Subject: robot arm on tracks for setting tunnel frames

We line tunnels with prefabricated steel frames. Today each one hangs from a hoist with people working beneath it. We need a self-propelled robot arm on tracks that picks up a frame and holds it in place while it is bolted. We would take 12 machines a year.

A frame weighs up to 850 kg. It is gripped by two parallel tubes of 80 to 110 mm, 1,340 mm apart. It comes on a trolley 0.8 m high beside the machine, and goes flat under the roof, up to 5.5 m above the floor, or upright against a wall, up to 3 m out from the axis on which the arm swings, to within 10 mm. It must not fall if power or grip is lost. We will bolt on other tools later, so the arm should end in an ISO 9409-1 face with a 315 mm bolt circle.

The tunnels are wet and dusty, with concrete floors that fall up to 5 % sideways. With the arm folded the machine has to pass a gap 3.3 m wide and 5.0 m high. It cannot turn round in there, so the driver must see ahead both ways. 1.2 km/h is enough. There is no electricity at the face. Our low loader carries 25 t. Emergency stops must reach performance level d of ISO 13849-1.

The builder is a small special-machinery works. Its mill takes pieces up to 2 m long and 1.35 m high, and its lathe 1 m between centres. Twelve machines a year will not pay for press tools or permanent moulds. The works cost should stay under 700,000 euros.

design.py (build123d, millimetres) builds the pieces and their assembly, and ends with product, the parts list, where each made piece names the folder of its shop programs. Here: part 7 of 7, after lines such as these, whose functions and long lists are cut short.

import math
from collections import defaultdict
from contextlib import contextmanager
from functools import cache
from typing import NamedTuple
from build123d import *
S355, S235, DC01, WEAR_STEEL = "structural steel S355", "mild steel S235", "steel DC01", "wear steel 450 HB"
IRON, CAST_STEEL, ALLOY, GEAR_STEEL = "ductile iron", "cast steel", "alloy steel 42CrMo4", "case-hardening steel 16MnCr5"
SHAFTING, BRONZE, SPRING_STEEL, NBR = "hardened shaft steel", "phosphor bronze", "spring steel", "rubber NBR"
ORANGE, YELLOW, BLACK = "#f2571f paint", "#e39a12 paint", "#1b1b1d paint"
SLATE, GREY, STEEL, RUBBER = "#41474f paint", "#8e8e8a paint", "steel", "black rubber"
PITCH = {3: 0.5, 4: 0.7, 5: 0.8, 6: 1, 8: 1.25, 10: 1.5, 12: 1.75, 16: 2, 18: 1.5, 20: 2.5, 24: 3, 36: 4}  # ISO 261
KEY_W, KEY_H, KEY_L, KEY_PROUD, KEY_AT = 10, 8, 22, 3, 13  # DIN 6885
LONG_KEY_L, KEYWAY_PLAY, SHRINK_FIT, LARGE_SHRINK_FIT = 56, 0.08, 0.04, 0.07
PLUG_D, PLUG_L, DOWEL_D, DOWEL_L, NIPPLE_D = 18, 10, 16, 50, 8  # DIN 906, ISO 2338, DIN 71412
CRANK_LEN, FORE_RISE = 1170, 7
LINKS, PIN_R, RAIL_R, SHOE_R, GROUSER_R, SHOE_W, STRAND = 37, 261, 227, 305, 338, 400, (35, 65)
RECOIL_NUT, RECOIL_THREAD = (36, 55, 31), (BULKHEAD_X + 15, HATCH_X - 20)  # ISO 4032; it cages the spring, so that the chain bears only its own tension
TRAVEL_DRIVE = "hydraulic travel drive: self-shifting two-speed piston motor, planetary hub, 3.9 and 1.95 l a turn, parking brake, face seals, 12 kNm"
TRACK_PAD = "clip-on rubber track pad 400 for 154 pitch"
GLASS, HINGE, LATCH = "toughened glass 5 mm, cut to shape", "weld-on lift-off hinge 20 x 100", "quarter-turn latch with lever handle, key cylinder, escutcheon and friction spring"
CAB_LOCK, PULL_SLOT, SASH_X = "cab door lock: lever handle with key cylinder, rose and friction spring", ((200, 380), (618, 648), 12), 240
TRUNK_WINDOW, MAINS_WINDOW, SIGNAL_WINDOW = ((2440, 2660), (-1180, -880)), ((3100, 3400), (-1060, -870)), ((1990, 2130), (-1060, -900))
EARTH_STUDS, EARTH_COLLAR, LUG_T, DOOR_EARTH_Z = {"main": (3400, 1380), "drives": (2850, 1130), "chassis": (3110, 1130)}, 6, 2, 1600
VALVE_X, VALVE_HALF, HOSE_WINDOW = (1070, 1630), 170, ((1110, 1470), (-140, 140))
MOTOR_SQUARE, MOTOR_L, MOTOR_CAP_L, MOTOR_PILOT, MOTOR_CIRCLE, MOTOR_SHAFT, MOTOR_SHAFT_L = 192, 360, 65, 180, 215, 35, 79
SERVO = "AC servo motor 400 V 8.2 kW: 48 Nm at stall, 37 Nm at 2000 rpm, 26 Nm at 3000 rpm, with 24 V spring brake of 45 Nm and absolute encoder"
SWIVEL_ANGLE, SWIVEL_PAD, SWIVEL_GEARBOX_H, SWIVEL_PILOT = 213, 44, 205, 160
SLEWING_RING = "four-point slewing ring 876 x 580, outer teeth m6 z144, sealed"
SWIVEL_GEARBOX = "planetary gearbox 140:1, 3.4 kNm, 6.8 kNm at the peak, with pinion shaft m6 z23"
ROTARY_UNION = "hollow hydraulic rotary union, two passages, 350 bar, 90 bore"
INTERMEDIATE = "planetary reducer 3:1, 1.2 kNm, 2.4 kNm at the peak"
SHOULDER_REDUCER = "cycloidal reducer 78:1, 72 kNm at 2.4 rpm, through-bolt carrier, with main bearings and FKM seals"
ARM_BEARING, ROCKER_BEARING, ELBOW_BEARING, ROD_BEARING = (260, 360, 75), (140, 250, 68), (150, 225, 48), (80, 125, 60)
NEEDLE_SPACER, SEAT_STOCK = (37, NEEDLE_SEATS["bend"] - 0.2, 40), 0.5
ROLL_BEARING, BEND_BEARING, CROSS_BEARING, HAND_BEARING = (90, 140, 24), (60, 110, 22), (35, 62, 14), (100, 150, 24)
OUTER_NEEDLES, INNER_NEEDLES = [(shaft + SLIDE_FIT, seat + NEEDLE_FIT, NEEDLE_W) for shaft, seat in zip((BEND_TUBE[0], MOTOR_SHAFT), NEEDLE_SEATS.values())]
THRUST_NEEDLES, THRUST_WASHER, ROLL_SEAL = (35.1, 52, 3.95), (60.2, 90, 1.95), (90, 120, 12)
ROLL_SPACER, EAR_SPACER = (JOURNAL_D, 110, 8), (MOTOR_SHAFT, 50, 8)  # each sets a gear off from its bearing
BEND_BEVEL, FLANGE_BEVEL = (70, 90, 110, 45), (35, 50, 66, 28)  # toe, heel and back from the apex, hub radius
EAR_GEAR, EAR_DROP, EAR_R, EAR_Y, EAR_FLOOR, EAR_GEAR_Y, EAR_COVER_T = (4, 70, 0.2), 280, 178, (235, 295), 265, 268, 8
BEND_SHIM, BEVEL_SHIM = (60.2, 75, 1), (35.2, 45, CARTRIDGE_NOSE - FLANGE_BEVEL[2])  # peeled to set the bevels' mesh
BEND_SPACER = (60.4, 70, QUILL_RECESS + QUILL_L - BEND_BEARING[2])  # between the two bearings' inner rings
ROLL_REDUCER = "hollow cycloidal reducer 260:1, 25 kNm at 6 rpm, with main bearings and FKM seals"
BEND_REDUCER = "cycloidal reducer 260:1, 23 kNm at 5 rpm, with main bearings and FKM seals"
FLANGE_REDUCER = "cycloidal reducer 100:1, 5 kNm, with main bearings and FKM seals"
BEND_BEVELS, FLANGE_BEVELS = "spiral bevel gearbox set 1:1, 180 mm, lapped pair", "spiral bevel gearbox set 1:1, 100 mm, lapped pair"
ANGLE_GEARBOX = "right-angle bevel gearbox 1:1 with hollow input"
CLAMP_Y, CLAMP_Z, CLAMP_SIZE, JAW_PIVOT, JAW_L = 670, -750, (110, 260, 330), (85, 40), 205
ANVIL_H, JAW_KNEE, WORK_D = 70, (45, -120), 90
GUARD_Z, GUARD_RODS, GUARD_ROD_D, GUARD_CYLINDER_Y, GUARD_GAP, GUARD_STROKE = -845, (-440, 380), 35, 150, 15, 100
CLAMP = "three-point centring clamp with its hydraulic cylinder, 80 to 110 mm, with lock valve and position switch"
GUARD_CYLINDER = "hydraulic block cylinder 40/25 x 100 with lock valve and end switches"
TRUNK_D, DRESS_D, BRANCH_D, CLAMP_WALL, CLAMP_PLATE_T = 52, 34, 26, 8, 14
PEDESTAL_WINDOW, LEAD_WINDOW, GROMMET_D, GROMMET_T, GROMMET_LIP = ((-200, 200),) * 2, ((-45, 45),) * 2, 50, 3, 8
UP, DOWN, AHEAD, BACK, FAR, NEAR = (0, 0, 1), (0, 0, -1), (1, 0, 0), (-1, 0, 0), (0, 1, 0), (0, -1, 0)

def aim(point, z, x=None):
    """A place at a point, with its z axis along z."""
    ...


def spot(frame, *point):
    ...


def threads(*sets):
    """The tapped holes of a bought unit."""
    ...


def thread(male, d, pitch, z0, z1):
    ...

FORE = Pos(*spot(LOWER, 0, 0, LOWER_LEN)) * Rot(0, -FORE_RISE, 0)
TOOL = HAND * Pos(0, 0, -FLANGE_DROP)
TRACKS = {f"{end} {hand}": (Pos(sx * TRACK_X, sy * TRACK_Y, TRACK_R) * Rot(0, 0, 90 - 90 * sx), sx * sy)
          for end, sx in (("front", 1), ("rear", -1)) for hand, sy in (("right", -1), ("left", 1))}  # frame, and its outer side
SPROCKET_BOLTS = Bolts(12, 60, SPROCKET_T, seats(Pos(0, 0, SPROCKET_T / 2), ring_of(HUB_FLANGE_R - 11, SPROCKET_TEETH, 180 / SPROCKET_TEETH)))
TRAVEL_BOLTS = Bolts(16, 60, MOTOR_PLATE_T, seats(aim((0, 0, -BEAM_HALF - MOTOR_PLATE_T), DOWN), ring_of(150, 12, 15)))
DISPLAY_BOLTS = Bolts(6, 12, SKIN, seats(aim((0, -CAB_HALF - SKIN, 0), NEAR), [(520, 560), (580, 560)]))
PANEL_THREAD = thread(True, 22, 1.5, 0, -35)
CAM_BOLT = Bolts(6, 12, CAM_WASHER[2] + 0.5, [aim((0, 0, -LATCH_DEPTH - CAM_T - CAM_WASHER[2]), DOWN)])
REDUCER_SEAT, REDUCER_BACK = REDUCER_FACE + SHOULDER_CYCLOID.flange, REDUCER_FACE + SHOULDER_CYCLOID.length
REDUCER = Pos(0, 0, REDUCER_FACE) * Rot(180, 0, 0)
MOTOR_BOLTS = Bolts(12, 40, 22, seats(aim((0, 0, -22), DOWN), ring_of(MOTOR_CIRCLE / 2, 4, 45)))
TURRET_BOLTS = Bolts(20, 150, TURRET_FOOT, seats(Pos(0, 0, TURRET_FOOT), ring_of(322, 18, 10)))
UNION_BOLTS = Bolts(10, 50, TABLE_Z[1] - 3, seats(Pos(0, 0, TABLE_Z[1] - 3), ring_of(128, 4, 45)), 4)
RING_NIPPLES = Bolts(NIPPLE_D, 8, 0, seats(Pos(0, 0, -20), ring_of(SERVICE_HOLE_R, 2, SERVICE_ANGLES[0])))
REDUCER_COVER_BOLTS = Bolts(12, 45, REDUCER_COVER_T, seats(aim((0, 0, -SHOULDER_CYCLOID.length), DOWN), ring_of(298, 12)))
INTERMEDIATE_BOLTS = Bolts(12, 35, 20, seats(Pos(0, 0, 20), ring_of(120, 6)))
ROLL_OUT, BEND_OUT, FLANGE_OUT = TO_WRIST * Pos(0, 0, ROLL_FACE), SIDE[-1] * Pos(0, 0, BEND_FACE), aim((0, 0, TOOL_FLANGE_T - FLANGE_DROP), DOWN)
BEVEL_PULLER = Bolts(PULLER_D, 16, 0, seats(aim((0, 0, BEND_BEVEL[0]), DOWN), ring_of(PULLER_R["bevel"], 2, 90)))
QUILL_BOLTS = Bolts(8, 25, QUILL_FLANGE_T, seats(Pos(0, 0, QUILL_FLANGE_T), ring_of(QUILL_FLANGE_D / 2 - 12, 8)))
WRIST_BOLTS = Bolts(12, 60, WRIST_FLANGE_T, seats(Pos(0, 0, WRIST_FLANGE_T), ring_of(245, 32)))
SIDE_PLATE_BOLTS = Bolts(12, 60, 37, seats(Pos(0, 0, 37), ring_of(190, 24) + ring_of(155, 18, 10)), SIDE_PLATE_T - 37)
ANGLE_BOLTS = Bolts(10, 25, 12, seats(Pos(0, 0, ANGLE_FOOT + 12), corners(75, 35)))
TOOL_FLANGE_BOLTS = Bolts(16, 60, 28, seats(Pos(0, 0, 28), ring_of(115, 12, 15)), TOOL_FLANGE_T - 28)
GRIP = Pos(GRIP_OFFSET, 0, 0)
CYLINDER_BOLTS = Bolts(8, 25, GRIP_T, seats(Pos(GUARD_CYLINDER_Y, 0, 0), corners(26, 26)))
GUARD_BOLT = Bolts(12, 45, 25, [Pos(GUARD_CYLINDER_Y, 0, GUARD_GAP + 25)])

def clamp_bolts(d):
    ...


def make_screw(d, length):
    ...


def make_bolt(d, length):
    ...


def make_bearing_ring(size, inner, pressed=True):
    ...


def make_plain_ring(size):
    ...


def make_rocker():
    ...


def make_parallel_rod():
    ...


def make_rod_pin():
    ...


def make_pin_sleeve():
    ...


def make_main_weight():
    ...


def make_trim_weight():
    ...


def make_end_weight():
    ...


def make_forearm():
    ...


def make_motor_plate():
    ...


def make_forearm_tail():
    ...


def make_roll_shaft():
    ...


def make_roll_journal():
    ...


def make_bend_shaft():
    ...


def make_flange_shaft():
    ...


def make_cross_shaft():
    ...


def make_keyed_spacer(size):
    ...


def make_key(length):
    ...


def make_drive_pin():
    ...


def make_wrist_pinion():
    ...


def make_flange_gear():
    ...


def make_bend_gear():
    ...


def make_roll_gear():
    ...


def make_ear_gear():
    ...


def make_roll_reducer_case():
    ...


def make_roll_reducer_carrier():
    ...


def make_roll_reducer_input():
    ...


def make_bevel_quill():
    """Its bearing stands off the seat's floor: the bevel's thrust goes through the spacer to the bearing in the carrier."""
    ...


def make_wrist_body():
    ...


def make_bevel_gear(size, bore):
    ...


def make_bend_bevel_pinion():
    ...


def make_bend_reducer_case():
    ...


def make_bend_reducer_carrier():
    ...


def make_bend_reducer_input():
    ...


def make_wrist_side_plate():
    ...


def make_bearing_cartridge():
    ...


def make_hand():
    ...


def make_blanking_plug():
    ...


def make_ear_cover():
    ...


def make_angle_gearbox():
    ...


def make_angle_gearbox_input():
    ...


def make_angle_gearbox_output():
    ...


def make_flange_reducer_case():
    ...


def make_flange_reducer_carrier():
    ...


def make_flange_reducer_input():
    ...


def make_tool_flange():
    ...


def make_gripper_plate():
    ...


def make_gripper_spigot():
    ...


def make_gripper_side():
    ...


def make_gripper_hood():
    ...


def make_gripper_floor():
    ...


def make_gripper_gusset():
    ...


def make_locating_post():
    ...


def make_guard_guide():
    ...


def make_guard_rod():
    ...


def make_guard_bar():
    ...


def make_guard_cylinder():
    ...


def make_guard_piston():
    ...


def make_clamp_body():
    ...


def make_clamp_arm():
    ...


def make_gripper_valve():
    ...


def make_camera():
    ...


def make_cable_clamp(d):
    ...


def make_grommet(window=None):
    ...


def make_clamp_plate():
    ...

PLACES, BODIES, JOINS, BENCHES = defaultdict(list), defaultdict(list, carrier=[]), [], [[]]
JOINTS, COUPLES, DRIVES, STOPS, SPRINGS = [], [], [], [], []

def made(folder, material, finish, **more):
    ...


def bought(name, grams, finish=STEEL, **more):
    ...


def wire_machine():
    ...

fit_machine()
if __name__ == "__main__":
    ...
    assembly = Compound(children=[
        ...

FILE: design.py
        *[at * make_bearing_ring(ARM_BEARING, True, pressed=False) for at in PLACES["Arm bearing inner ring"]],  # Arm bearing inner ring
        *[at * make_bearing_ring(ROCKER_BEARING, False) for at in PLACES["Rocker bearing outer ring"]],  # Rocker bearing outer ring
        *[at * make_bearing_ring(ROCKER_BEARING, True, pressed=False) for at in PLACES["Rocker bearing inner ring"]],  # Rocker bearing inner ring
        *[at * make_bearing_ring(ELBOW_BEARING, False) for at in PLACES["Elbow bearing outer ring"]],  # Elbow bearing outer ring
        *[at * make_bearing_ring(ELBOW_BEARING, True, pressed=False) for at in PLACES["Elbow bearing inner ring"]],  # Elbow bearing inner ring
        *[at * make_bearing_ring(ROD_BEARING, False) for at in PLACES["Rod bearing outer ring"]],  # Rod bearing outer ring
        *[at * make_bearing_ring(ROD_BEARING, True) for at in PLACES["Rod bearing inner ring"]],  # Rod bearing inner ring
        *[at * make_rocker() for at in PLACES["Rocker"]],  # Rocker
        *[at * make_parallel_rod() for at in PLACES["Parallel rod"]],  # Parallel rod
        *[at * make_rod_pin() for at in PLACES["Rod pin"]],  # Rod pin
        *[at * make_pin_sleeve() for at in PLACES["Pin sleeve"]],  # Pin sleeve
        *[at * make_main_weight() for at in PLACES["Main weight"]],  # Main weight
        *[at * make_trim_weight() for at in PLACES["Trim weight"]],  # Trim weight
        *[at * make_end_weight() for at in PLACES["End weight"]],  # End weight
        *[at * make_forearm() for at in PLACES["Forearm"]],  # Forearm
        *[at * make_motor_plate() for at in PLACES["Motor plate"]],  # Motor plate
        *[at * make_forearm_tail() for at in PLACES["Forearm tail"]],  # Forearm tail
        *[at * make_roll_shaft() for at in PLACES["Roll shaft"]],  # Roll shaft
        *[at * make_roll_journal() for at in PLACES["Roll journal"]],  # Roll journal
        *[at * make_bend_shaft() for at in PLACES["Bend shaft"]],  # Bend shaft
        *[at * make_flange_shaft() for at in PLACES["Flange shaft"]],  # Flange shaft
        *[at * make_cross_shaft() for at in PLACES["Cross shaft"]],  # Cross shaft
        *[at * make_keyed_spacer(ROLL_SPACER) for at in PLACES["Roll spacer"]],  # Roll spacer
        *[at * make_keyed_spacer(EAR_SPACER) for at in PLACES["Ear spacer"]],  # Ear spacer
        *[at * make_bevel_quill() for at in PLACES["Bevel quill"]],  # Bevel quill
        *[at * make_plain_ring(BEND_SPACER) for at in PLACES["Bend spacer"]],  # Bend spacer
        *[at * make_plain_ring(BEND_SHIM) for at in PLACES["Bend shim"]],  # Bend shim
        *[at * make_plain_ring(BEVEL_SHIM) for at in PLACES["Bevel shim"]],  # Bevel shim
        *[at * make_key(KEY_L) for at in PLACES["Key"]],  # Key
        *[at * make_key(LONG_KEY_L) for at in PLACES["Motor key"]],  # Motor key
        *[at * make_drive_pin() for at in PLACES["Drive pin"]],  # Drive pin
        *[at * make_wrist_pinion() for at in PLACES["Wrist pinion"]],  # Wrist pinion
        *[at * make_flange_gear() for at in PLACES["Flange gear"]],  # Flange gear
        *[at * make_bend_gear() for at in PLACES["Bend gear"]],  # Bend gear
        *[at * make_roll_gear() for at in PLACES["Roll gear"]],  # Roll gear
        *[at * make_ear_gear() for at in PLACES["Ear gear"]],  # Ear gear
        *[at * make_bearing_ring(ROLL_BEARING, False) for at in PLACES["Roll bearing outer ring"]],  # Roll bearing outer ring
        *[at * make_bearing_ring(ROLL_BEARING, True) for at in PLACES["Roll bearing inner ring"]],  # Roll bearing inner ring
        *[at * make_bearing_ring(BEND_BEARING, False) for at in PLACES["Bend bearing outer ring"]],  # Bend bearing outer ring
        *[at * make_bearing_ring(BEND_BEARING, True, pressed=False) for at in PLACES["Bend bearing inner ring"]],  # Bend bearing inner ring
        *[at * make_bearing_ring(CROSS_BEARING, False) for at in PLACES["Cross bearing outer ring"]],  # Cross bearing outer ring
        *[at * make_bearing_ring(CROSS_BEARING, True) for at in PLACES["Cross bearing inner ring"]],  # Cross bearing inner ring
        *[at * make_bearing_ring(HAND_BEARING, False) for at in PLACES["Hand bearing outer ring"]],  # Hand bearing outer ring
        *[at * make_bearing_ring(HAND_BEARING, True) for at in PLACES["Hand bearing inner ring"]],  # Hand bearing inner ring
        *[at * make_plain_ring(OUTER_NEEDLES) for at in PLACES["Outer needle bearing"]],  # Outer needle bearing
        *[at * make_plain_ring(INNER_NEEDLES) for at in PLACES["Inner needle bearing"]],  # Inner needle bearing
        *[at * make_plain_ring(THRUST_NEEDLES) for at in PLACES["Thrust bearing"]],  # Thrust bearing
        *[at * make_plain_ring(THRUST_WASHER) for at in PLACES["Thrust washer"]],  # Thrust washer
        *[at * make_plain_ring(NEEDLE_SPACER) for at in PLACES["Needle spacer"]],  # Needle spacer
        *[at * make_plain_ring(ROLL_SEAL) for at in PLACES["Shaft seal"]],  # Shaft seal
        *[at * make_roll_reducer_case() for at in PLACES["Roll reducer case"]],  # Roll reducer case
        *[at * make_roll_reducer_carrier() for at in PLACES["Roll reducer carrier"]],  # Roll reducer carrier
        *[at * make_roll_reducer_input() for at in PLACES["Roll reducer input"]],  # Roll reducer input
        *[at * make_wrist_body() for at in PLACES["Wrist body"]],  # Wrist body
        *[at * make_bend_bevel_pinion() for at in PLACES["Bend bevel pinion"]],  # Bend bevel pinion
        *[at * make_bevel_gear(BEND_BEVEL, MOTOR_SHAFT) for at in PLACES["Bend bevel wheel"]],  # Bend bevel wheel
        *[at * make_bevel_gear(FLANGE_BEVEL, MOTOR_SHAFT) for at in PLACES["Flange bevel gear"]],  # Flange bevel gear
        *[at * make_bend_reducer_case() for at in PLACES["Bend reducer case"]],  # Bend reducer case
        *[at * make_bend_reducer_carrier() for at in PLACES["Bend reducer carrier"]],  # Bend reducer carrier
        *[at * make_bend_reducer_input() for at in PLACES["Bend reducer input"]],  # Bend reducer input
        *[at * make_wrist_side_plate() for at in PLACES["Wrist side plate"]],  # Wrist side plate
        *[at * make_bearing_cartridge() for at in PLACES["Bearing cartridge"]],  # Bearing cartridge
        *[at * make_hand() for at in PLACES["Hand"]],  # Hand
        *[at * make_blanking_plug() for at in PLACES["Blanking plug"]],  # Blanking plug
        *[at * make_ear_cover() for at in PLACES["Ear cover"]],  # Ear cover
        *[at * make_angle_gearbox() for at in PLACES["Angle gearbox"]],  # Angle gearbox
        *[at * make_angle_gearbox_input() for at in PLACES["Angle gearbox input"]],  # Angle gearbox input
        *[at * make_angle_gearbox_output() for at in PLACES["Angle gearbox output"]],  # Angle gearbox output
        *[at * make_flange_reducer_case() for at in PLACES["Flange reducer case"]],  # Flange reducer case
        *[at * make_flange_reducer_carrier() for at in PLACES["Flange reducer carrier"]],  # Flange reducer carrier
        *[at * make_flange_reducer_input() for at in PLACES["Flange reducer input"]],  # Flange reducer input
        *[at * make_tool_flange() for at in PLACES["Tool flange"]],  # Tool flange
        *[at * make_gripper_plate() for at in PLACES["Gripper plate"]],  # Gripper plate
        *[at * make_gripper_spigot() for at in PLACES["Gripper spigot"]],  # Gripper spigot
        *[at * make_gripper_side() for at in PLACES["Gripper side"]],  # Gripper side
        *[at * make_gripper_hood() for at in PLACES["Gripper hood"]],  # Gripper hood
        *[at * make_gripper_floor() for at in PLACES["Gripper floor"]],  # Gripper floor
        *[at * make_gripper_gusset() for at in PLACES["Gripper gusset"]],  # Gripper gusset
        *[at * make_locating_post() for at in PLACES["Locating post"]],  # Locating post
        *[at * make_guard_guide() for at in PLACES["Guard guide"]],  # Guard guide
        *[at * make_guard_rod() for at in PLACES["Guard rod"]],  # Guard rod
        *[at * make_guard_bar() for at in PLACES["Guard bar"]],  # Guard bar
        *[at * make_guard_cylinder() for at in PLACES["Guard cylinder"]],  # Guard cylinder
        *[at * make_guard_piston() for at in PLACES["Guard piston"]],  # Guard piston
        *[at * make_clamp_body() for at in PLACES["Clamp body"]],  # Clamp body
        *[at * make_clamp_arm() for at in PLACES["Clamp arm"]],  # Clamp arm
        *[at * make_gripper_valve() for at in PLACES["Gripper valve"]],  # Gripper valve
        *[at * make_camera() for at in PLACES["Camera"]],  # Camera
        *[at * make_cable_clamp(TRUNK_D) for at in PLACES["Trunk clamp"]],  # Trunk clamp
        *[at * make_cable_clamp(DRESS_D) for at in PLACES["Dress clamp"]],  # Dress clamp
        *[at * make_cable_clamp(BRANCH_D) for at in PLACES["Branch clamp"]],  # Branch clamp
        *[at * make_grommet(PEDESTAL_WINDOW) for at in PLACES["Pedestal grommet"]],  # Pedestal grommet
        *[at * make_grommet(HOSE_WINDOW) for at in PLACES["Hose grommet"]],  # Hose grommet
        *[at * make_grommet(TRUNK_WINDOW) for at in PLACES["Trunk grommet"]],  # Trunk grommet
        *[at * make_grommet(MAINS_WINDOW) for at in PLACES["Mains grommet"]],  # Mains grommet
        *[at * make_grommet(SIGNAL_WINDOW) for at in PLACES["Signal grommet"]],  # Signal grommet
        *[at * make_grommet(LEAD_WINDOW) for at in PLACES["Lead grommet"]],  # Lead grommet
        *[at * make_grommet() for at in PLACES["Round grommet"]],  # Round grommet
        *[at * make_clamp_plate() for at in PLACES["Clamp plate"]],  # Clamp plate
        *[at * make_bolt(10, 25) for at in PLACES["Bolt M10x25"]],  # Bolt M10x25
        *[at * make_bolt(12, 25) for at in PLACES["Bolt M12x25"]],  # Bolt M12x25
        *[at * make_bolt(12, 30) for at in PLACES["Bolt M12x30"]],  # Bolt M12x30
        *[at * make_bolt(12, 35) for at in PLACES["Bolt M12x35"]],  # Bolt M12x35
        *[at * make_bolt(12, 45) for at in PLACES["Bolt M12x45"]],  # Bolt M12x45
        *[at * make_bolt(12, 100) for at in PLACES["Bolt M12x100"]],  # Bolt M12x100
        *[at * make_bolt(16, 120) for at in PLACES["Bolt M16x120"]],  # Bolt M16x120
        *[at * make_bolt(20, 60) for at in PLACES["Bolt M20x60"]],  # Bolt M20x60
        *[at * make_bolt(20, 130) for at in PLACES["Bolt M20x130"]],  # Bolt M20x130
        *[at * make_bolt(24, 60) for at in PLACES["Bolt M24x60"]],  # Bolt M24x60
        *[at * make_bolt(24, 80) for at in PLACES["Bolt M24x80"]],  # Bolt M24x80
        *[at * make_bolt(24, 110) for at in PLACES["Bolt M24x110"]],  # Bolt M24x110
        *[at * make_screw(3, 16) for at in PLACES["Screw M3x16"]],  # Screw M3x16
        *[at * make_screw(5, 8) for at in PLACES["Screw M5x8"]],  # Screw M5x8
        *[at * make_screw(5, 25) for at in PLACES["Screw M5x25"]],  # Screw M5x25
        *[at * make_screw(6, 12) for at in PLACES["Screw M6x12"]],  # Screw M6x12
        *[at * make_screw(6, 16) for at in PLACES["Screw M6x16"]],  # Screw M6x16
        *[at * make_screw(8, 12) for at in PLACES["Screw M8x12"]],  # Screw M8x12
        *[at * make_screw(8, 16) for at in PLACES["Screw M8x16"]],  # Screw M8x16
        *[at * make_screw(8, 20) for at in PLACES["Screw M8x20"]],  # Screw M8x20
        *[at * make_screw(8, 25) for at in PLACES["Screw M8x25"]],  # Screw M8x25
        *[at * make_screw(8, 40) for at in PLACES["Screw M8x40"]],  # Screw M8x40
        *[at * make_screw(8, 55) for at in PLACES["Screw M8x55"]],  # Screw M8x55
        *[at * make_screw(8, 60) for at in PLACES["Screw M8x60"]],  # Screw M8x60
        *[at * make_screw(8, 80) for at in PLACES["Screw M8x80"]],  # Screw M8x80
        *[at * make_screw(10, 20) for at in PLACES["Screw M10x20"]],  # Screw M10x20
        *[at * make_screw(10, 25) for at in PLACES["Screw M10x25"]],  # Screw M10x25
        *[at * make_screw(10, 50) for at in PLACES["Screw M10x50"]],  # Screw M10x50
        *[at * make_screw(10, 110) for at in PLACES["Screw M10x110"]],  # Screw M10x110
        *[at * make_screw(12, 35) for at in PLACES["Screw M12x35"]],  # Screw M12x35
        *[at * make_screw(12, 40) for at in PLACES["Screw M12x40"]],  # Screw M12x40
        *[at * make_screw(12, 45) for at in PLACES["Screw M12x45"]],  # Screw M12x45
        *[at * make_screw(12, 50) for at in PLACES["Screw M12x50"]],  # Screw M12x50
        *[at * make_screw(12, 60) for at in PLACES["Screw M12x60"]],  # Screw M12x60
        *[at * make_screw(16, 60) for at in PLACES["Screw M16x60"]],  # Screw M16x60
        *[at * make_screw(20, 60) for at in PLACES["Screw M20x60"]],  # Screw M20x60
        *[at * make_screw(20, 70) for at in PLACES["Screw M20x70"]],  # Screw M20x70
        *[at * make_screw(20, 90) for at in PLACES["Screw M20x90"]],  # Screw M20x90
        *[at * make_screw(20, 100) for at in PLACES["Screw M20x100"]],  # Screw M20x100
        *[at * make_screw(20, 150) for at in PLACES["Screw M20x150"]],  # Screw M20x150
        *[at * make_screw(20, 200) for at in PLACES["Screw M20x200"]],  # Screw M20x200
    ])
    jaws, tracks = [f"jaw {k}" for k in range(1, 9)], [f"{name} track" for name in TRACKS]
    product = {
        "name": "Tracked construction robot with a six-axis arm",
        "yearly": 12,
        "pieces": {
            "Motor O-ring": {"bought": "ORING 180x2", "material": NBR},
            "Cap O-ring": {"bought": "ORING 160x2", "material": NBR},
            "Screw plug": bought("screw plug DIN 906 M18 x 1.5", 15, ORANGE, threads=thread(True, PLUG_D, PITCH[PLUG_D], 0, -PLUG_L)),
            "Breather": bought("breather plug M18 x 1.5 with splash guard", 45, "zinc steel", threads=thread(True, PLUG_D, PITCH[PLUG_D], 0, -PLUG_L)),
            "Dowel": {"bought": "ISO2338 16x50"},
            "Girder": made("girder", S355, BLACK),

            "Cross axle": made("cross_axle", S355, BLACK),
            "Axle flange": made("axle_flange", S355, BLACK),
            "Axle shim": bought("laminated shim 390 x 200 x 3, cut to shape and peeled to the gap", 1100),
            "Cross beam": made("cross_beam", S355, BLACK),
            "Pedestal bearer": made("pedestal_bearer", S355, BLACK),
            "Edge rail": made("edge_rail", S355, BLACK),
            "Deck bracket": made("deck_bracket", S355, BLACK),
            "Cabinet deck plate": made("cabinet_deck_plate", S355, BLACK),
            "Front cab deck plate": made("front_cab_deck_plate", S355, BLACK),
            "Rear cab deck plate": made("rear_cab_deck_plate", S355, BLACK),
            "Generator deck plate": made("generator_deck_plate", S355, BLACK),
            "Nut plate": made("nut_plate", S355, BLACK),
            "Step head": made("step_head", S235, BLACK),
            "Step post": made("step_post", S235, BLACK),
            "Step rung": made("step_rung", S235, BLACK),
            "Step rail": made("step_rail", S235, BLACK),
            "Step brace": made("step_brace", S235, BLACK),
            "Pedestal foot": made("pedestal_foot", S355, BLACK),
            "Pedestal tie": made("pedestal_tie", S355, BLACK),
            "Pedestal web": made("pedestal_web", S355, BLACK),
            "Pedestal gusset": made("pedestal_gusset", S355, BLACK),
            "Pedestal top": made("pedestal_top", S355, BLACK),
            "Track beam": made("track_beam", S355, BLACK),
            "Beam floor": made("beam_floor", S355, BLACK),
            "Beam bulkhead": made("beam_bulkhead", S355, BLACK),
            "Idler guide": made("idler_guide", S355, BLACK),
            "Axle pad": made("axle_pad", S355, BLACK),
            "Drive plate": made("drive_plate", S355, BLACK),
            "Drive band": made("drive_band", S355, BLACK),
            "Drive cheek": made("drive_cheek", S355, BLACK),
            "Grease hatch": made("grease_hatch", S235, BLACK),
            "Rating plate": bought("self-adhesive aluminium rating plate 125 x 95 x 1", 32, "aluminium", material="aluminium 5052-H32"),
            "Sprocket": made("sprocket", WEAR_STEEL, BLACK),
            "Idler": made("idler", CAST_STEEL, BLACK),
            "Grease nipple": bought("grease nipple DIN 71412 A M8", 7, "zinc steel", threads=thread(True, 8, PITCH[8], 0, -8)),
            "Idler bush": made("idler_bush", BRONZE, "bronze"),
            "Idler seal": bought("pin dust seal 60 x 70 x 4", 12, RUBBER, material=NBR),
            "Idler axle": made("idler_axle", ALLOY, STEEL),
            "Yoke fork": made("yoke_fork", S355, BLACK),
            "Yoke plate": made("yoke_plate", S355, BLACK),
            "Grease cylinder": bought("track adjuster: grease cylinder with valve, spring seat and threaded rod", 20000, threads=thread(True, RECOIL_NUT[0], PITCH[RECOIL_NUT[0]], *RECOIL_THREAD)),
            "Recoil spring": made("recoil_spring", SPRING_STEEL, BLACK),
            "Recoil nut": bought("self-locking nut ISO 7042 M36", 390, "zinc steel", threads=thread(False, RECOIL_NUT[0], PITCH[RECOIL_NUT[0]], 0, RECOIL_NUT[2])),
            "Track roller": bought("sealed track roller 120 with end collars", 16000, BLACK),
            "Top roller": bought("sealed carrier roller 76 on two feet", 7000, BLACK),
            "Travel motor": bought(TRAVEL_DRIVE, 50000, BLACK, threads=threads(TRAVEL_BOLTS)),
            "Travel hub": bought(TRAVEL_DRIVE, 55000, BLACK, threads=threads(SPROCKET_BOLTS)),
            "Track chain": bought("track group: chain of 37 links, 154 pitch, with 400 triple-grouser shoes", 370000, "blackened steel"),
            "Pad clip": bought(TRACK_PAD, 1700, "#d9cfb4 paint"),
            "Track pad": bought(TRACK_PAD, 1900, RUBBER, material="rubber NR"),
            "Left hinge pin leaf": bought(f"left-hand {HINGE}", 160, BLACK, material=S235),
            "Right hinge pin leaf": bought(f"right-hand {HINGE}", 160, BLACK, material=S235),
            "Left hinge eye leaf": bought(f"left-hand {HINGE}", 130, BLACK, material=S235),
            "Right hinge eye leaf": bought(f"right-hand {HINGE}", 130, BLACK, material=S235),
            "Panel nut": bought("panel nut M22 x 1.5", 12, "zinc steel", threads=thread(False, 22, 1.5, 0, 6)),
            "Latch body": bought(LATCH, 150, "black plastic", material="zinc", threads=PANEL_THREAD),
            "Latch spindle": bought(LATCH, 120, BLACK, threads=threads(CAM_BOLT)),
            "Cam washer": bought("large washer ISO 7093 M6", 3, "zinc steel"),
            "Latch cam": made("latch_cam", S235, "zinc steel"),
            "Door lock": bought(CAB_LOCK, 130, "black plastic", material="zinc", threads=PANEL_THREAD),
            "Door handle": bought(CAB_LOCK, 170, "black plastic", material="zinc", threads=threads(CAM_BOLT)),
            "Door cam": made("door_cam", S235, "zinc steel"),
            "Cab mount": bought("rubber cab mount 80 x 16 with steel sleeve", 90, RUBBER, material="rubber NR"),
            "Cab floor": made("cab_floor", S235, YELLOW),
            "Cab hoop": made("cab_hoop", S235, YELLOW),
            "Door post": made("door_post", S235, YELLOW),
            "Roof bow": made("roof_bow", S235, YELLOW),
            "Cab back": made("cab_back", DC01, YELLOW),
            "Cab front": made("cab_front", DC01, YELLOW),
            "Window side": made("window_side", DC01, YELLOW),
            "Door side": made("door_side", DC01, YELLOW),
            "Door skin": made("door_skin", DC01, YELLOW),
            "Door frame": made("door_frame", S235, GREY),
            "Door liner": made("door_liner", DC01, GREY),
            "Door sash": bought("EPDM window frame profile with middle bar and catch, cut to length", 280, RUBBER, material="rubber EPDM"),
            "Door pull": bought("recessed pull handle 180 x 30", 35, "black plastic", material="ABS"),
            "Cab door seal": bought("EPDM door edge seal with lip, cut to length", 150, RUBBER, material="rubber EPDM"),
            "Upper door glass": bought(GLASS, 3600, "clear", material="glass"),
            "Lower door glass": bought(GLASS, 1300, "clear", material="glass"),
            "Side glass": bought(GLASS, 8300, "clear", material="glass"),
            "Quarter glass": bought(GLASS, 3500, "clear", material="glass"),
            "Windscreen": bought(GLASS, 6600, "clear", material="glass"),
            "Back glass": bought(GLASS, 5100, "clear", material="glass"),
            "Back glass trim": bought("EPDM glazing strip 12 x 5, 2.6 m", 180, RUBBER, material="rubber EPDM"),
            "Quarter glass trim": bought("EPDM glazing strip 12 x 5, 2.1 m", 150, RUBBER, material="rubber EPDM"),
            "Side glass trim": bought("EPDM glazing strip 12 x 5, 3.3 m", 230, RUBBER, material="rubber EPDM"),
            "Screen guard": made("screen_guard", S235, BLACK),
            "Kick mat": bought("rubber mat 3 mm, cut to size", 1200, RUBBER, material="rubber NR"),
            "Roof post": made("roof_post", S235, YELLOW),
            "Roof guard": made("roof_guard", S235, BLACK),
            "Beacon": bought("LED beacon 24 V 5 W", 450, "#ff3a20 plastic", material="PC", threads=PANEL_THREAD),
            "Grab rail": made("grab_rail", S355, YELLOW),
            "Mirror foot": made("mirror_foot", S235, BLACK),
            "Mirror arm": made("mirror_arm", S355, BLACK),
            "Mirror": bought("mirror head 240 x 160 with clamp for 16 mm tube", 700, "black plastic", material="PP"),
            "Door holder": bought("rubber-coated door-holding magnet 43 x 24, 100 N", 120, RUBBER),
            "Seat": bought("operator's seat with two joystick consoles, stop button and 24 V field-bus node", 38000, "black plastic"),
            "Cab display": bought("10 inch display 24 V 10 W on a bracket", 1800, "black plastic", threads=threads(DISPLAY_BOLTS)),
            "Plinth rail": made("plinth_rail", S235, BLACK),
            "Plinth spacer": made("plinth_spacer", S235, BLACK),
            "Plinth end": made("plinth_end", S235, BLACK),
            "Cabinet floor": made("cabinet_floor", S235, ORANGE),
            "Cabinet shell": made("cabinet_shell", DC01, ORANGE),
            "Cabinet roof": made("cabinet_roof", DC01, ORANGE),
            "Cabinet frame": made("cabinet_frame", DC01, ORANGE),
            "Mullion": made("mullion", S235, ORANGE),
            "Hinge post": made("hinge_post", S235, ORANGE),
            "Switch door": made("switch_door", DC01, ORANGE),
            "Screen door": made("screen_door", DC01, ORANGE),
            "Door seal": bought("self-adhesive hollow EPDM D-section seal 15 x 22, 45 N/m when squeezed to 18", 180, RUBBER, material="rubber EPDM"),
            "Corner guard": bought("self-adhesive rubber corner bumper 60 x 40 x 20", 55, RUBBER, material="rubber EPDM"),
            "Earth nut": {"bought": "ISO4032 M8"},
            "Earth stud": bought("weld-on earthing stud M8 with collar", 30, "zinc steel", material=S235, threads=thread(True, 8, PITCH[8], EARTH_COLLAR, EARTH_COLLAR + 12)),
            "Mounting plate": made("mounting_plate", S235, ORANGE),
            "Axis module": bought("servo axis module 600 V DC, 30 A, 56 A peak, with STO, safe brake output, and bars for the bus, STO, 24 V and earth", 5500, "#3c4048 plastic"),
            "Supply module": bought("drive supply module 400 V 32 kW with brake chopper", 11000, "#3c4048 plastic"),
            "Contactor": bought("contactor 400 V 80 A AC-3, 24 V coil, mirror contact", 1100, "light grey plastic"),
            "Safety relay": bought("two-channel safety relay 24 V 4 W, PL e: cross-short detection, monitored manual reset, feedback loop, five force-guided NO contacts with a jumper comb to A1", 300, "#e8c31a plastic"),
            "Branch fuses": bought("distribution block 400 V 80 A with earth terminals and branches fused 50, 40 and 40 A", 1300, "light grey plastic"),
            "Pump starter": bought("soft starter 400 V 18.5 kW with overload relay, 24 V control", 1200, "light grey plastic"),
            "Main breaker": bought("main breaker 400 V 80 A with residual-current trip, earth bar and a control branch fused 6 A", 5000, "light grey plastic"),
            "Power supply": bought("power supply 400 V to 24 V 40 A with three fused outputs", 1500, "aluminium"),
            "Controller": bought("robot controller 24 V 60 W with EtherCAT, CAN and fused 24 V outputs", 3500, "aluminium"),
            "Stop board": made("stop_board", "FR4", "green plastic"),
            "Board spacer": bought("spacer 3.2 x 6 x 10", 1, "white plastic", material="PA6"),
            "Pilot lamp": bought("22 mm LED pilot lamp 24 V 0.4 W", 25, "#ffb070 plastic", material="PC", threads=PANEL_THREAD),
            "Stop button": bought("22 mm emergency stop button, two NC contacts", 60, "#c8140f plastic", material="PC", threads=PANEL_THREAD),
            "Off button": bought("22 mm push button, two NC contacts", 35, "#c8140f plastic", material="PC", threads=PANEL_THREAD),
            "Reset button": bought("22 mm illuminated push button, one NO contact, LED 24 V 0.4 W", 40, "#ffb070 plastic", material="PC", threads=PANEL_THREAD),
            "Key switch": bought("22 mm key switch, two NO contacts", 70, "chrome", threads=PANEL_THREAD),
            "Touch panel": bought("15 inch touch panel 24 V 25 W with clip-in frame", 3200, "#2b2f30 plastic", material="aluminium 6061-T6"),
            "Pendant box": bought("window box 300 x 336 x 70 for the teach pendant, with lock", 2600, "#6f6663 paint", material=S235),
            "Pendant window": bought("window box 300 x 336 x 70 for the teach pendant, with lock", 150, "clear", material="PC"),
            "Filter fan": bought("filter fan 24 V 60 W, 550 m3/h, clip-in", 3200, "#3c4048 plastic", material="ABS"),
            "Outlet filter": bought("outlet filter 323, clip-in", 700, "#3c4048 plastic", material="ABS"),
            "Cable gland": bought("clip-in cable gland 25", 20, RUBBER, material="rubber EPDM"),
            "Trunk entry plate": bought("split cable entry frame IP54 with gasket and a multi-cable insert, 140 x 140", 400, "black plastic", material="PA6"),
            "Mains entry plate": bought("split cable entry frame IP54 with gasket and 4 inserts, 360 x 145", 1100, "black plastic", material="PA6"),
            "Signal entry plate": bought("split cable entry frame IP54 with gasket and 3 inserts, 220 x 140", 650, "black plastic", material="PA6"),
            "Tie bridge": bought("weld-on cable tie bridge 64 x 30", 60, "zinc steel", material=S235),
            "Generator": bought("canopied diesel generator 400 V 60 kVA", 1050000, "#e8850f paint"),
            "Generator panel": bought("canopied diesel generator 400 V 60 kVA", 6000, "#2b2f30 plastic"),
            "Tank trough": made("tank_trough", S235, SLATE),
            "Tank hood": made("tank_hood", S235, SLATE),
            "Tank end": made("tank_end", S235, SLATE),
            "Manhole ring": made("manhole_ring", S235, SLATE),
            "Manhole gasket": made("manhole_gasket", NBR, RUBBER),
            "Manhole cover": made("manhole_cover", S235, SLATE),
            "Level gauge": bought("weld-on oil level gauge 300 with thermometer", 700, "#e4e4de paint", material=S235),
            "Filler cap": bought("filler breather with weld neck", 500, "zinc steel", material=S235),
            "Return filter": bought("tank-top return filter 250 l/min with weld flange and leak-oil port", 4500, "zinc steel", material=S235),
            "Suction valve": bought("ball valve DN40 with weld end and hose tail", 2200, "zinc steel", material=S235),
            "Skid rail": made("skid_rail", S235, BLACK),
            "Skid plate": made("skid_plate", S235, BLACK),
            "Valve stand": made("valve_stand", S235, BLACK),
            "Pump set": bought("motor-pump set: IEC 180 M motor 400 V 18.5 kW with 45 cc load-sensing, power-limited piston pump, 250 bar", 190000, "#66686a paint"),
            "Valve bank": bought("load-sensing valve bank: five spring-centred 24 V proportional sections, normally open dump valve, relief valve 250 bar, cooler bypass, leak-oil gallery, field-bus node", 75000, "#2b2f30 paint"),
            "Oil cooler": bought("air-oil cooler for 150 l/min, with guarded fan 24 V 120 W", 22000, BLACK, material="aluminium 6061-T6"),
            "Braking resistor": bought("aluminium-housed braking resistor 15 ohm 5 kW with thermal fuse", 14000, "aluminium", material="aluminium 6063-T6"),
            "Servo stator": bought(SERVO, 25000, BLACK),
            "Servo rotor": bought(SERVO, 9000),
            "Servo brake": bought(SERVO, 8000, BLACK),
            "Servo encoder": bought(SERVO, 800, BLACK),
            "Base cone": made("base_cone", IRON, BLACK),
            "Swivel drum": made("swivel_drum", IRON, ORANGE),
            "Stop pin": made("stop_pin", ALLOY, ORANGE),
            "Stop sleeve": bought("polyurethane buffer sleeve 50 x 66 x 60", 110, "#f2571f plastic", material="TPU"),
            "Slewing outer ring": bought(SLEWING_RING, 100000, threads=threads(RING_NIPPLES)),
            "Slewing inner ring": bought(SLEWING_RING, 85000, threads=threads(TURRET_BOLTS)),
            "Swivel gearbox": bought(SWIVEL_GEARBOX, 24000, ORANGE, threads=threads(MOTOR_BOLTS.at(aim((0, 0, SWIVEL_GEARBOX_H), DOWN)))),
            "Swivel gearbox input": bought(SWIVEL_GEARBOX, 2500),
            "Swivel gearbox output": bought(SWIVEL_GEARBOX, 16000),
            "Turntable": made("turntable", IRON, ORANGE),
            "Union shaft": bought(ROTARY_UNION, 32000, threads=threads(UNION_BOLTS)),
            "Union housing": bought(ROTARY_UNION, 24000, BLACK),
            "Torque arm": made("torque_arm", S355, BLACK),
            "Service plug": bought("push-in blanking plug for a 50 hole", 30, "#f2571f plastic", material=NBR),
            "Turret": made("turret", IRON, ORANGE),
            "Arm buffer": bought("polyurethane buffer 80 x 100 with M12 stud", 700, RUBBER, material="TPU", threads=thread(True, 12, PITCH[12], 0, -20)),
            "Lifting beam": made("lifting_beam", S355, BLACK),
            "Lifting eye": bought("eye bolt DIN 580 M36", 2650, "zinc steel", threads=thread(True, 36, PITCH[36], 0, -54)),
            "Shoulder reducer case": bought(SHOULDER_REDUCER, 145000, threads=threads(REDUCER_COVER_BOLTS)),
            "Reducer cover": bought("input flange with spigot, sold with the 78:1 cycloidal reducer", 40000, threads=threads(INTERMEDIATE_BOLTS.at(Pos(0, 0, REDUCER_BACK)).within(REDUCER))),
            "Shoulder reducer carrier": bought(SHOULDER_REDUCER, 300000),
            "Shoulder reducer input": bought(SHOULDER_REDUCER, 10000),
            "Lower arm shaft": made("lower_arm_shaft", ALLOY, STEEL),
            "Rocker shaft": made("rocker_shaft", ALLOY, STEEL),
            "Intermediate reducer": bought(INTERMEDIATE, 18000),
            "Intermediate input": bought(INTERMEDIATE, 4000),
            "Intermediate output": bought(INTERMEDIATE, 9000),
            "Sun gear": made("sun_gear", GEAR_STEEL, STEEL),
            "Shoulder pinion": made("shoulder_pinion", GEAR_STEEL, STEEL),
            "Gear housing": made("gear_housing", IRON, ORANGE),
            "Hub cap": made("hub_cap", S355, ORANGE),
            "Lower arm": made("lower_arm", IRON, ORANGE),
            "Arm cover": made("arm_cover", S235, ORANGE),
            "Bearing cover": made("bearing_cover", S355, ORANGE),
            "Arm seal": bought("radial shaft seal with dust lip 250 x 280 x 15", 330, RUBBER, material=NBR),
            "Cover seal": bought("radial shaft seal with dust lip 290 x 330 x 18", 600, RUBBER, material=NBR),
            "Elbow shaft": made("elbow_shaft", ALLOY, STEEL),
            "Elbow shim": bought("laminated shim 150 x 180 x 1, peeled to set the preload", 60),
            "Elbow seal": bought("radial shaft seal with dust lip 190 x 225 x 16", 300, RUBBER, material=NBR),
            "Elbow sleeve": made("elbow_sleeve", ALLOY, STEEL),
            "Elbow cap": made("elbow_cap", S355, ORANGE),
            "Arm bearing outer ring": bought("spherical roller bearing 23952, 260 x 360 x 75", 13000),
            "Arm bearing inner ring": bought("spherical roller bearing 23952, 260 x 360 x 75", 10000),
            "Rocker bearing outer ring": bought("sealed spherical roller bearing 22228-2CS5, 140 x 250 x 68", 8000),
            "Rocker bearing inner ring": bought("sealed spherical roller bearing 22228-2CS5, 140 x 250 x 68", 6000),
            "Elbow bearing outer ring": bought("taper roller bearing 32030, 150 x 225 x 48", 3000),
            "Elbow bearing inner ring": bought("taper roller bearing 32030, 150 x 225 x 48", 3400),
            "Rod bearing outer ring": bought("sealed double-row cylindrical roller bearing NNF 5016-2LS, 80 x 125 x 60", 1350),
            "Rod bearing inner ring": bought("sealed double-row cylindrical roller bearing NNF 5016-2LS, 80 x 125 x 60", 1350),
            "Rocker": made("rocker", IRON, ORANGE),
            "Parallel rod": made("parallel_rod", IRON, ORANGE),
            "Rod pin": made("rod_pin", ALLOY, ORANGE),
            "Pin sleeve": made("pin_sleeve", ALLOY, ORANGE),
            "Main weight": made("main_weight", IRON, BLACK),
            "Trim weight": made("trim_weight", S235, BLACK),
            "End weight": made("end_weight", S235, BLACK),
            "Forearm": made("forearm", IRON, ORANGE),
            "Motor plate": made("motor_plate", S355, ORANGE),
            "Forearm tail": made("forearm_tail", IRON, ORANGE),
            "Roll shaft": made("roll_shaft", SHAFTING, STEEL),
            "Roll journal": made("roll_journal", ALLOY, STEEL),
            "Bend shaft": made("bend_shaft", SHAFTING, STEEL),
            "Flange shaft": made("flange_shaft", SHAFTING, STEEL),
            "Cross shaft": made("cross_shaft", ALLOY, STEEL),
            "Roll spacer": made("roll_spacer", S355, STEEL),
            "Ear spacer": made("ear_spacer", S355, STEEL),
            "Bevel quill": made("bevel_quill", S355, STEEL),
            "Bend spacer": made("bend_spacer", S355, STEEL),
            "Bend shim": bought("laminated shim 60 x 75 x 1", 12),
            "Bevel shim": bought("laminated shim 35 x 45 x 3", 15),
            "Key": bought("parallel key DIN 6885 A 10 x 8 x 22", 13),
            "Motor key": bought("parallel key DIN 6885 A 10 x 8 x 56", 34),
            "Drive pin": bought("hardened dowel pin 10 m6, ground to 8 long", 5),
            "Wrist pinion": made("wrist_pinion", GEAR_STEEL, STEEL),
            "Flange gear": made("flange_gear", GEAR_STEEL, STEEL),
            "Bend gear": made("bend_gear", GEAR_STEEL, STEEL),
            "Roll gear": made("roll_gear", GEAR_STEEL, STEEL),
            "Ear gear": made("ear_gear", GEAR_STEEL, STEEL),
            "Roll bearing outer ring": bought("ball bearing 6018-2RS", 700),
            "Roll bearing inner ring": bought("ball bearing 6018-2RS", 450),
            "Bend bearing outer ring": bought("ball bearing 6212-2RS", 480),
            "Bend bearing inner ring": bought("ball bearing 6212-2RS", 300),
            "Cross bearing outer ring": bought("ball bearing 6007-2RS", 95),
            "Cross bearing inner ring": bought("ball bearing 6007-2RS", 60),
            "Hand bearing outer ring": bought("ball bearing 6020-2RS", 750),
            "Hand bearing inner ring": bought("ball bearing 6020-2RS", 500),
            "Outer needle bearing": bought("drawn cup needle roller bearing HK 6020, 60 x 68 x 20", 81),
            "Inner needle bearing": bought("drawn cup needle roller bearing HK 3520, 35 x 42 x 20", 44),
            "Needle spacer": made("needle_spacer", S355, STEEL),
            "Thrust washer": bought("PTFE-lined steel thrust washer 60 x 90 x 2", 50),
            "Thrust bearing": bought("needle thrust bearing AXK 3552 between two hardened washers AS 3552, 35 x 52 x 4", 28),
            "Shaft seal": bought("radial shaft seal FKM 90 x 120 x 12", 90, RUBBER, material="rubber FKM"),
            "Roll reducer case": bought(ROLL_REDUCER, 90000, ORANGE),
            "Roll reducer carrier": bought(ROLL_REDUCER, 130000, ORANGE, threads=threads(WRIST_BOLTS, QUILL_BOLTS)),
            "Roll reducer input": bought(ROLL_REDUCER, 6000),
            "Wrist body": made("wrist_body", IRON, ORANGE),
            "Bend bevel pinion": bought(BEND_BEVELS, 3600, threads=threads(BEVEL_PULLER)),
            "Bend bevel wheel": bought(BEND_BEVELS, 4200),
            "Flange bevel gear": bought(FLANGE_BEVELS, 950),
            "Bend reducer case": bought(BEND_REDUCER, 65000, ORANGE),
            "Bend reducer carrier": bought(BEND_REDUCER, 88000, ORANGE, threads=threads(SIDE_PLATE_BOLTS)),
            "Bend reducer input": bought(BEND_REDUCER, 5000),
            "Wrist side plate": made("wrist_side_plate", S355, ORANGE),
            "Bearing cartridge": made("bearing_cartridge", ALLOY, STEEL),
            "Hand": made("hand", IRON, ORANGE),
            "Blanking plug": bought("push-in blanking plug for a 6.6 hole", 1, "#f2571f plastic", material="rubber EPDM"),
            "Ear cover": made("ear_cover", S235, ORANGE),
            "Angle gearbox": bought(ANGLE_GEARBOX, 6000),
            "Angle gearbox input": bought(ANGLE_GEARBOX, 700),
            "Angle gearbox output": bought(ANGLE_GEARBOX, 1300),
            "Flange reducer case": bought(FLANGE_REDUCER, 45000, ORANGE, threads=threads(ANGLE_BOLTS.at(Pos(0, 0, -EAR_DROP)).within(FLANGE_OUT))),
            "Flange reducer carrier": bought(FLANGE_REDUCER, 55000, threads=threads(TOOL_FLANGE_BOLTS)),
            "Flange reducer input": bought(FLANGE_REDUCER, 3000),
            "Tool flange": made("tool_flange", ALLOY, "blackened steel"),
            "Gripper plate": made("gripper_plate", S355, BLACK),
            "Gripper spigot": made("gripper_spigot", S355, "blackened steel"),
            "Gripper side": made("gripper_side", S355, BLACK),
            "Gripper hood": made("gripper_hood", S355, BLACK),
            "Gripper floor": made("gripper_floor", S355, BLACK),
            "Gripper gusset": made("gripper_gusset", S355, BLACK),
            "Locating post": made("locating_post", S355, BLACK),
            "Guard guide": made("guard_guide", S355, BLACK),
            "Guard rod": made("guard_rod", S355, "zinc steel"),
            "Guard bar": made("guard_bar", S355, "zinc steel"),
            "Guard cylinder": bought(GUARD_CYLINDER, 5000, BLACK, threads=threads(CYLINDER_BOLTS.at(Pos(-GUARD_CYLINDER_Y, 0, 0)))),
            "Guard piston": bought(GUARD_CYLINDER, 900, "chrome", threads=threads(GUARD_BOLT.at(Pos(-GUARD_CYLINDER_Y, 0, 0)))),
            "Clamp body": bought(CLAMP, 30000, BLACK),
            "Clamp arm": bought(CLAMP, 4000),
            "Gripper valve": bought("valve block with six 24 V directional valves, a 50 bar reducing valve for the guards and a field-bus node", 14000, "aluminium", material="aluminium 6061-T6"),
            "Camera": bought("sealed 3D camera, 24 V 12 W, Ethernet", 1500, SLATE, material="aluminium 6061-T6"),
            "Trunk clamp": bought("split cable clamp 52", 110, "black plastic", material="PP"),
            "Dress clamp": bought("split cable clamp 34", 90, "black plastic", material="PP"),
            "Branch clamp": bought("split cable clamp 26", 80, "black plastic", material="PP"),
            "Pedestal grommet": bought("edge grommet strip for a window 400 x 400", 110, RUBBER, material="rubber EPDM"),
            "Hose grommet": bought("edge grommet strip for a window 360 x 280", 90, RUBBER, material=NBR),
            "Trunk grommet": bought("edge grommet strip for a window 220 x 300", 70, RUBBER, material="rubber EPDM"),
            "Mains grommet": bought("edge grommet strip for a window 300 x 190", 70, RUBBER, material="rubber EPDM"),
            "Signal grommet": bought("edge grommet strip for a window 140 x 160", 40, RUBBER, material="rubber EPDM"),
            "Lead grommet": bought("edge grommet strip for a window 90 x 90", 25, RUBBER, material="rubber EPDM"),
            "Round grommet": bought("open grommet 50", 12, RUBBER, material=NBR),
            "Clamp plate": bought("weld plate for cable clamps", 400, BLACK, material=S235, threads=threads(clamp_bolts(DRESS_D))),
            "Bolt M10x25": {"bought": "ISO4017 M10x25", "finish": "blackened steel"},
            "Bolt M12x25": {"bought": "ISO4017 M12x25", "finish": "blackened steel"},
            "Bolt M12x30": {"bought": "ISO4017 M12x30", "finish": "blackened steel"},
            "Bolt M12x35": {"bought": "ISO4017 M12x35", "finish": "blackened steel"},
            "Bolt M12x45": {"bought": "ISO4017 M12x45", "finish": "blackened steel"},
            "Bolt M12x100": {"bought": "ISO4017 M12x100", "finish": "blackened steel"},
            "Bolt M16x120": {"bought": "ISO4017 M16x120", "finish": "blackened steel"},
            "Bolt M20x60": {"bought": "ISO4017 M20x60", "finish": "blackened steel"},
            "Bolt M20x130": {"bought": "ISO4017 M20x130", "finish": "blackened steel"},
            "Bolt M24x60": {"bought": "ISO4017 M24x60", "finish": "blackened steel"},
            "Bolt M24x80": {"bought": "ISO4017 M24x80", "finish": "blackened steel"},
            "Bolt M24x110": {"bought": "ISO4017 M24x110", "finish": "blackened steel"},
            "Screw M3x16": {"bought": "ISO4762 M3x16", "finish": "blackened steel"},
            "Screw M5x8": {"bought": "ISO4762 M5x8", "finish": "blackened steel"},
            "Screw M5x25": {"bought": "ISO4762 M5x25", "finish": "blackened steel"},
            "Screw M6x12": {"bought": "ISO4762 M6x12", "finish": "blackened steel"},
            "Screw M6x16": {"bought": "ISO4762 M6x16", "finish": "blackened steel"},
            "Screw M8x12": {"bought": "ISO4762 M8x12", "finish": "blackened steel"},
            "Screw M8x16": {"bought": "ISO4762 M8x16", "finish": "blackened steel"},
            "Screw M8x20": {"bought": "ISO4762 M8x20", "finish": "blackened steel"},
            "Screw M8x25": {"bought": "ISO4762 M8x25", "finish": "blackened steel"},
            "Screw M8x40": {"bought": "ISO4762 M8x40", "finish": "blackened steel"},
            "Screw M8x55": {"bought": "ISO4762 M8x55", "finish": "blackened steel"},
            "Screw M8x60": {"bought": "ISO4762 M8x60", "finish": "blackened steel"},
            "Screw M8x80": {"bought": "ISO4762 M8x80", "finish": "blackened steel"},
            "Screw M10x20": {"bought": "ISO4762 M10x20", "finish": "blackened steel"},
            "Screw M10x25": {"bought": "ISO4762 M10x25", "finish": "blackened steel"},
            "Screw M10x50": {"bought": "ISO4762 M10x50", "finish": "blackened steel"},
            "Screw M10x110": {"bought": "ISO4762 M10x110", "finish": "blackened steel"},
            "Screw M12x35": {"bought": "ISO4762 M12x35", "finish": "blackened steel"},
            "Screw M12x40": {"bought": "ISO4762 M12x40", "finish": "blackened steel"},
            "Screw M12x45": {"bought": "ISO4762 M12x45", "finish": "blackened steel"},
            "Screw M12x50": {"bought": "ISO4762 M12x50", "finish": "blackened steel"},
            "Screw M12x60": {"bought": "ISO4762 M12x60", "finish": "blackened steel"},
            "Screw M16x60": {"bought": "ISO4762 M16x60", "finish": "blackened steel"},
            "Screw M20x60": {"bought": "ISO4762 M20x60", "finish": "blackened steel"},
            "Screw M20x70": {"bought": "ISO4762 M20x70", "finish": "blackened steel"},
            "Screw M20x90": {"bought": "ISO4762 M20x90", "finish": "blackened steel"},
            "Screw M20x100": {"bought": "ISO4762 M20x100", "finish": "blackened steel"},
            "Screw M20x150": {"bought": "ISO4762 M20x150", "finish": "blackened steel"},
            "Screw M20x200": {"bought": "ISO4762 M20x200", "finish": "blackened steel"},
        },
        "bodies": dict(BODIES),
        "joins": JOINS,
        "joints": JOINTS,
        "loops": [{"between": ["rod", "forearm"], "at": spot(FORE, -CRANK_LEN, 0, 0), "axis": FAR}],
        "couples": COUPLES,
        "drives": DRIVES,
        "stops": STOPS,
        "springs": SPRINGS,
        "tools": [{"on": "Gripper floor-1", "at": spot(TOOL * GRIP, 0, 0, CLAMP_Z - ANVIL_H - WORK_D / 2), "payload_kg": 850}],  # about 1300 kg at the flange, less the gripper
        "rolls": {"along": AHEAD, "wheels": []},  # it runs on its chains and steers by skidding them
        "harnesses": wire_machine(),
        "order": BENCHES[0],
        "show": [{"move": {"roll": 600, **dict.fromkeys(tracks, math.degrees(600 / PIN_R))}, "seconds": 1.4},
                 {"move": {"swivel": -85, "shoulder": 62, "forearm lift": 32, "bend": -27.5, "flange": 85, **dict.fromkeys(jaws, -13)}, "seconds": 4.5},
                 {"move": {**dict.fromkeys(jaws, 8), "guard 1": 60, "guard 2": 60}, "seconds": 0.8},
                 {"move": {"swivel": -25, "shoulder": 20, "forearm lift": -12, "bend": -75, "wrist roll": 90, "flange": 0}, "seconds": 6},
                 {"move": {**dict.fromkeys(jaws, -13), "guard 1": 0, "guard 2": 0}, "seconds": 0.8}],
        "spec": {"grams": 22_000_000, "volts": 400},
    }
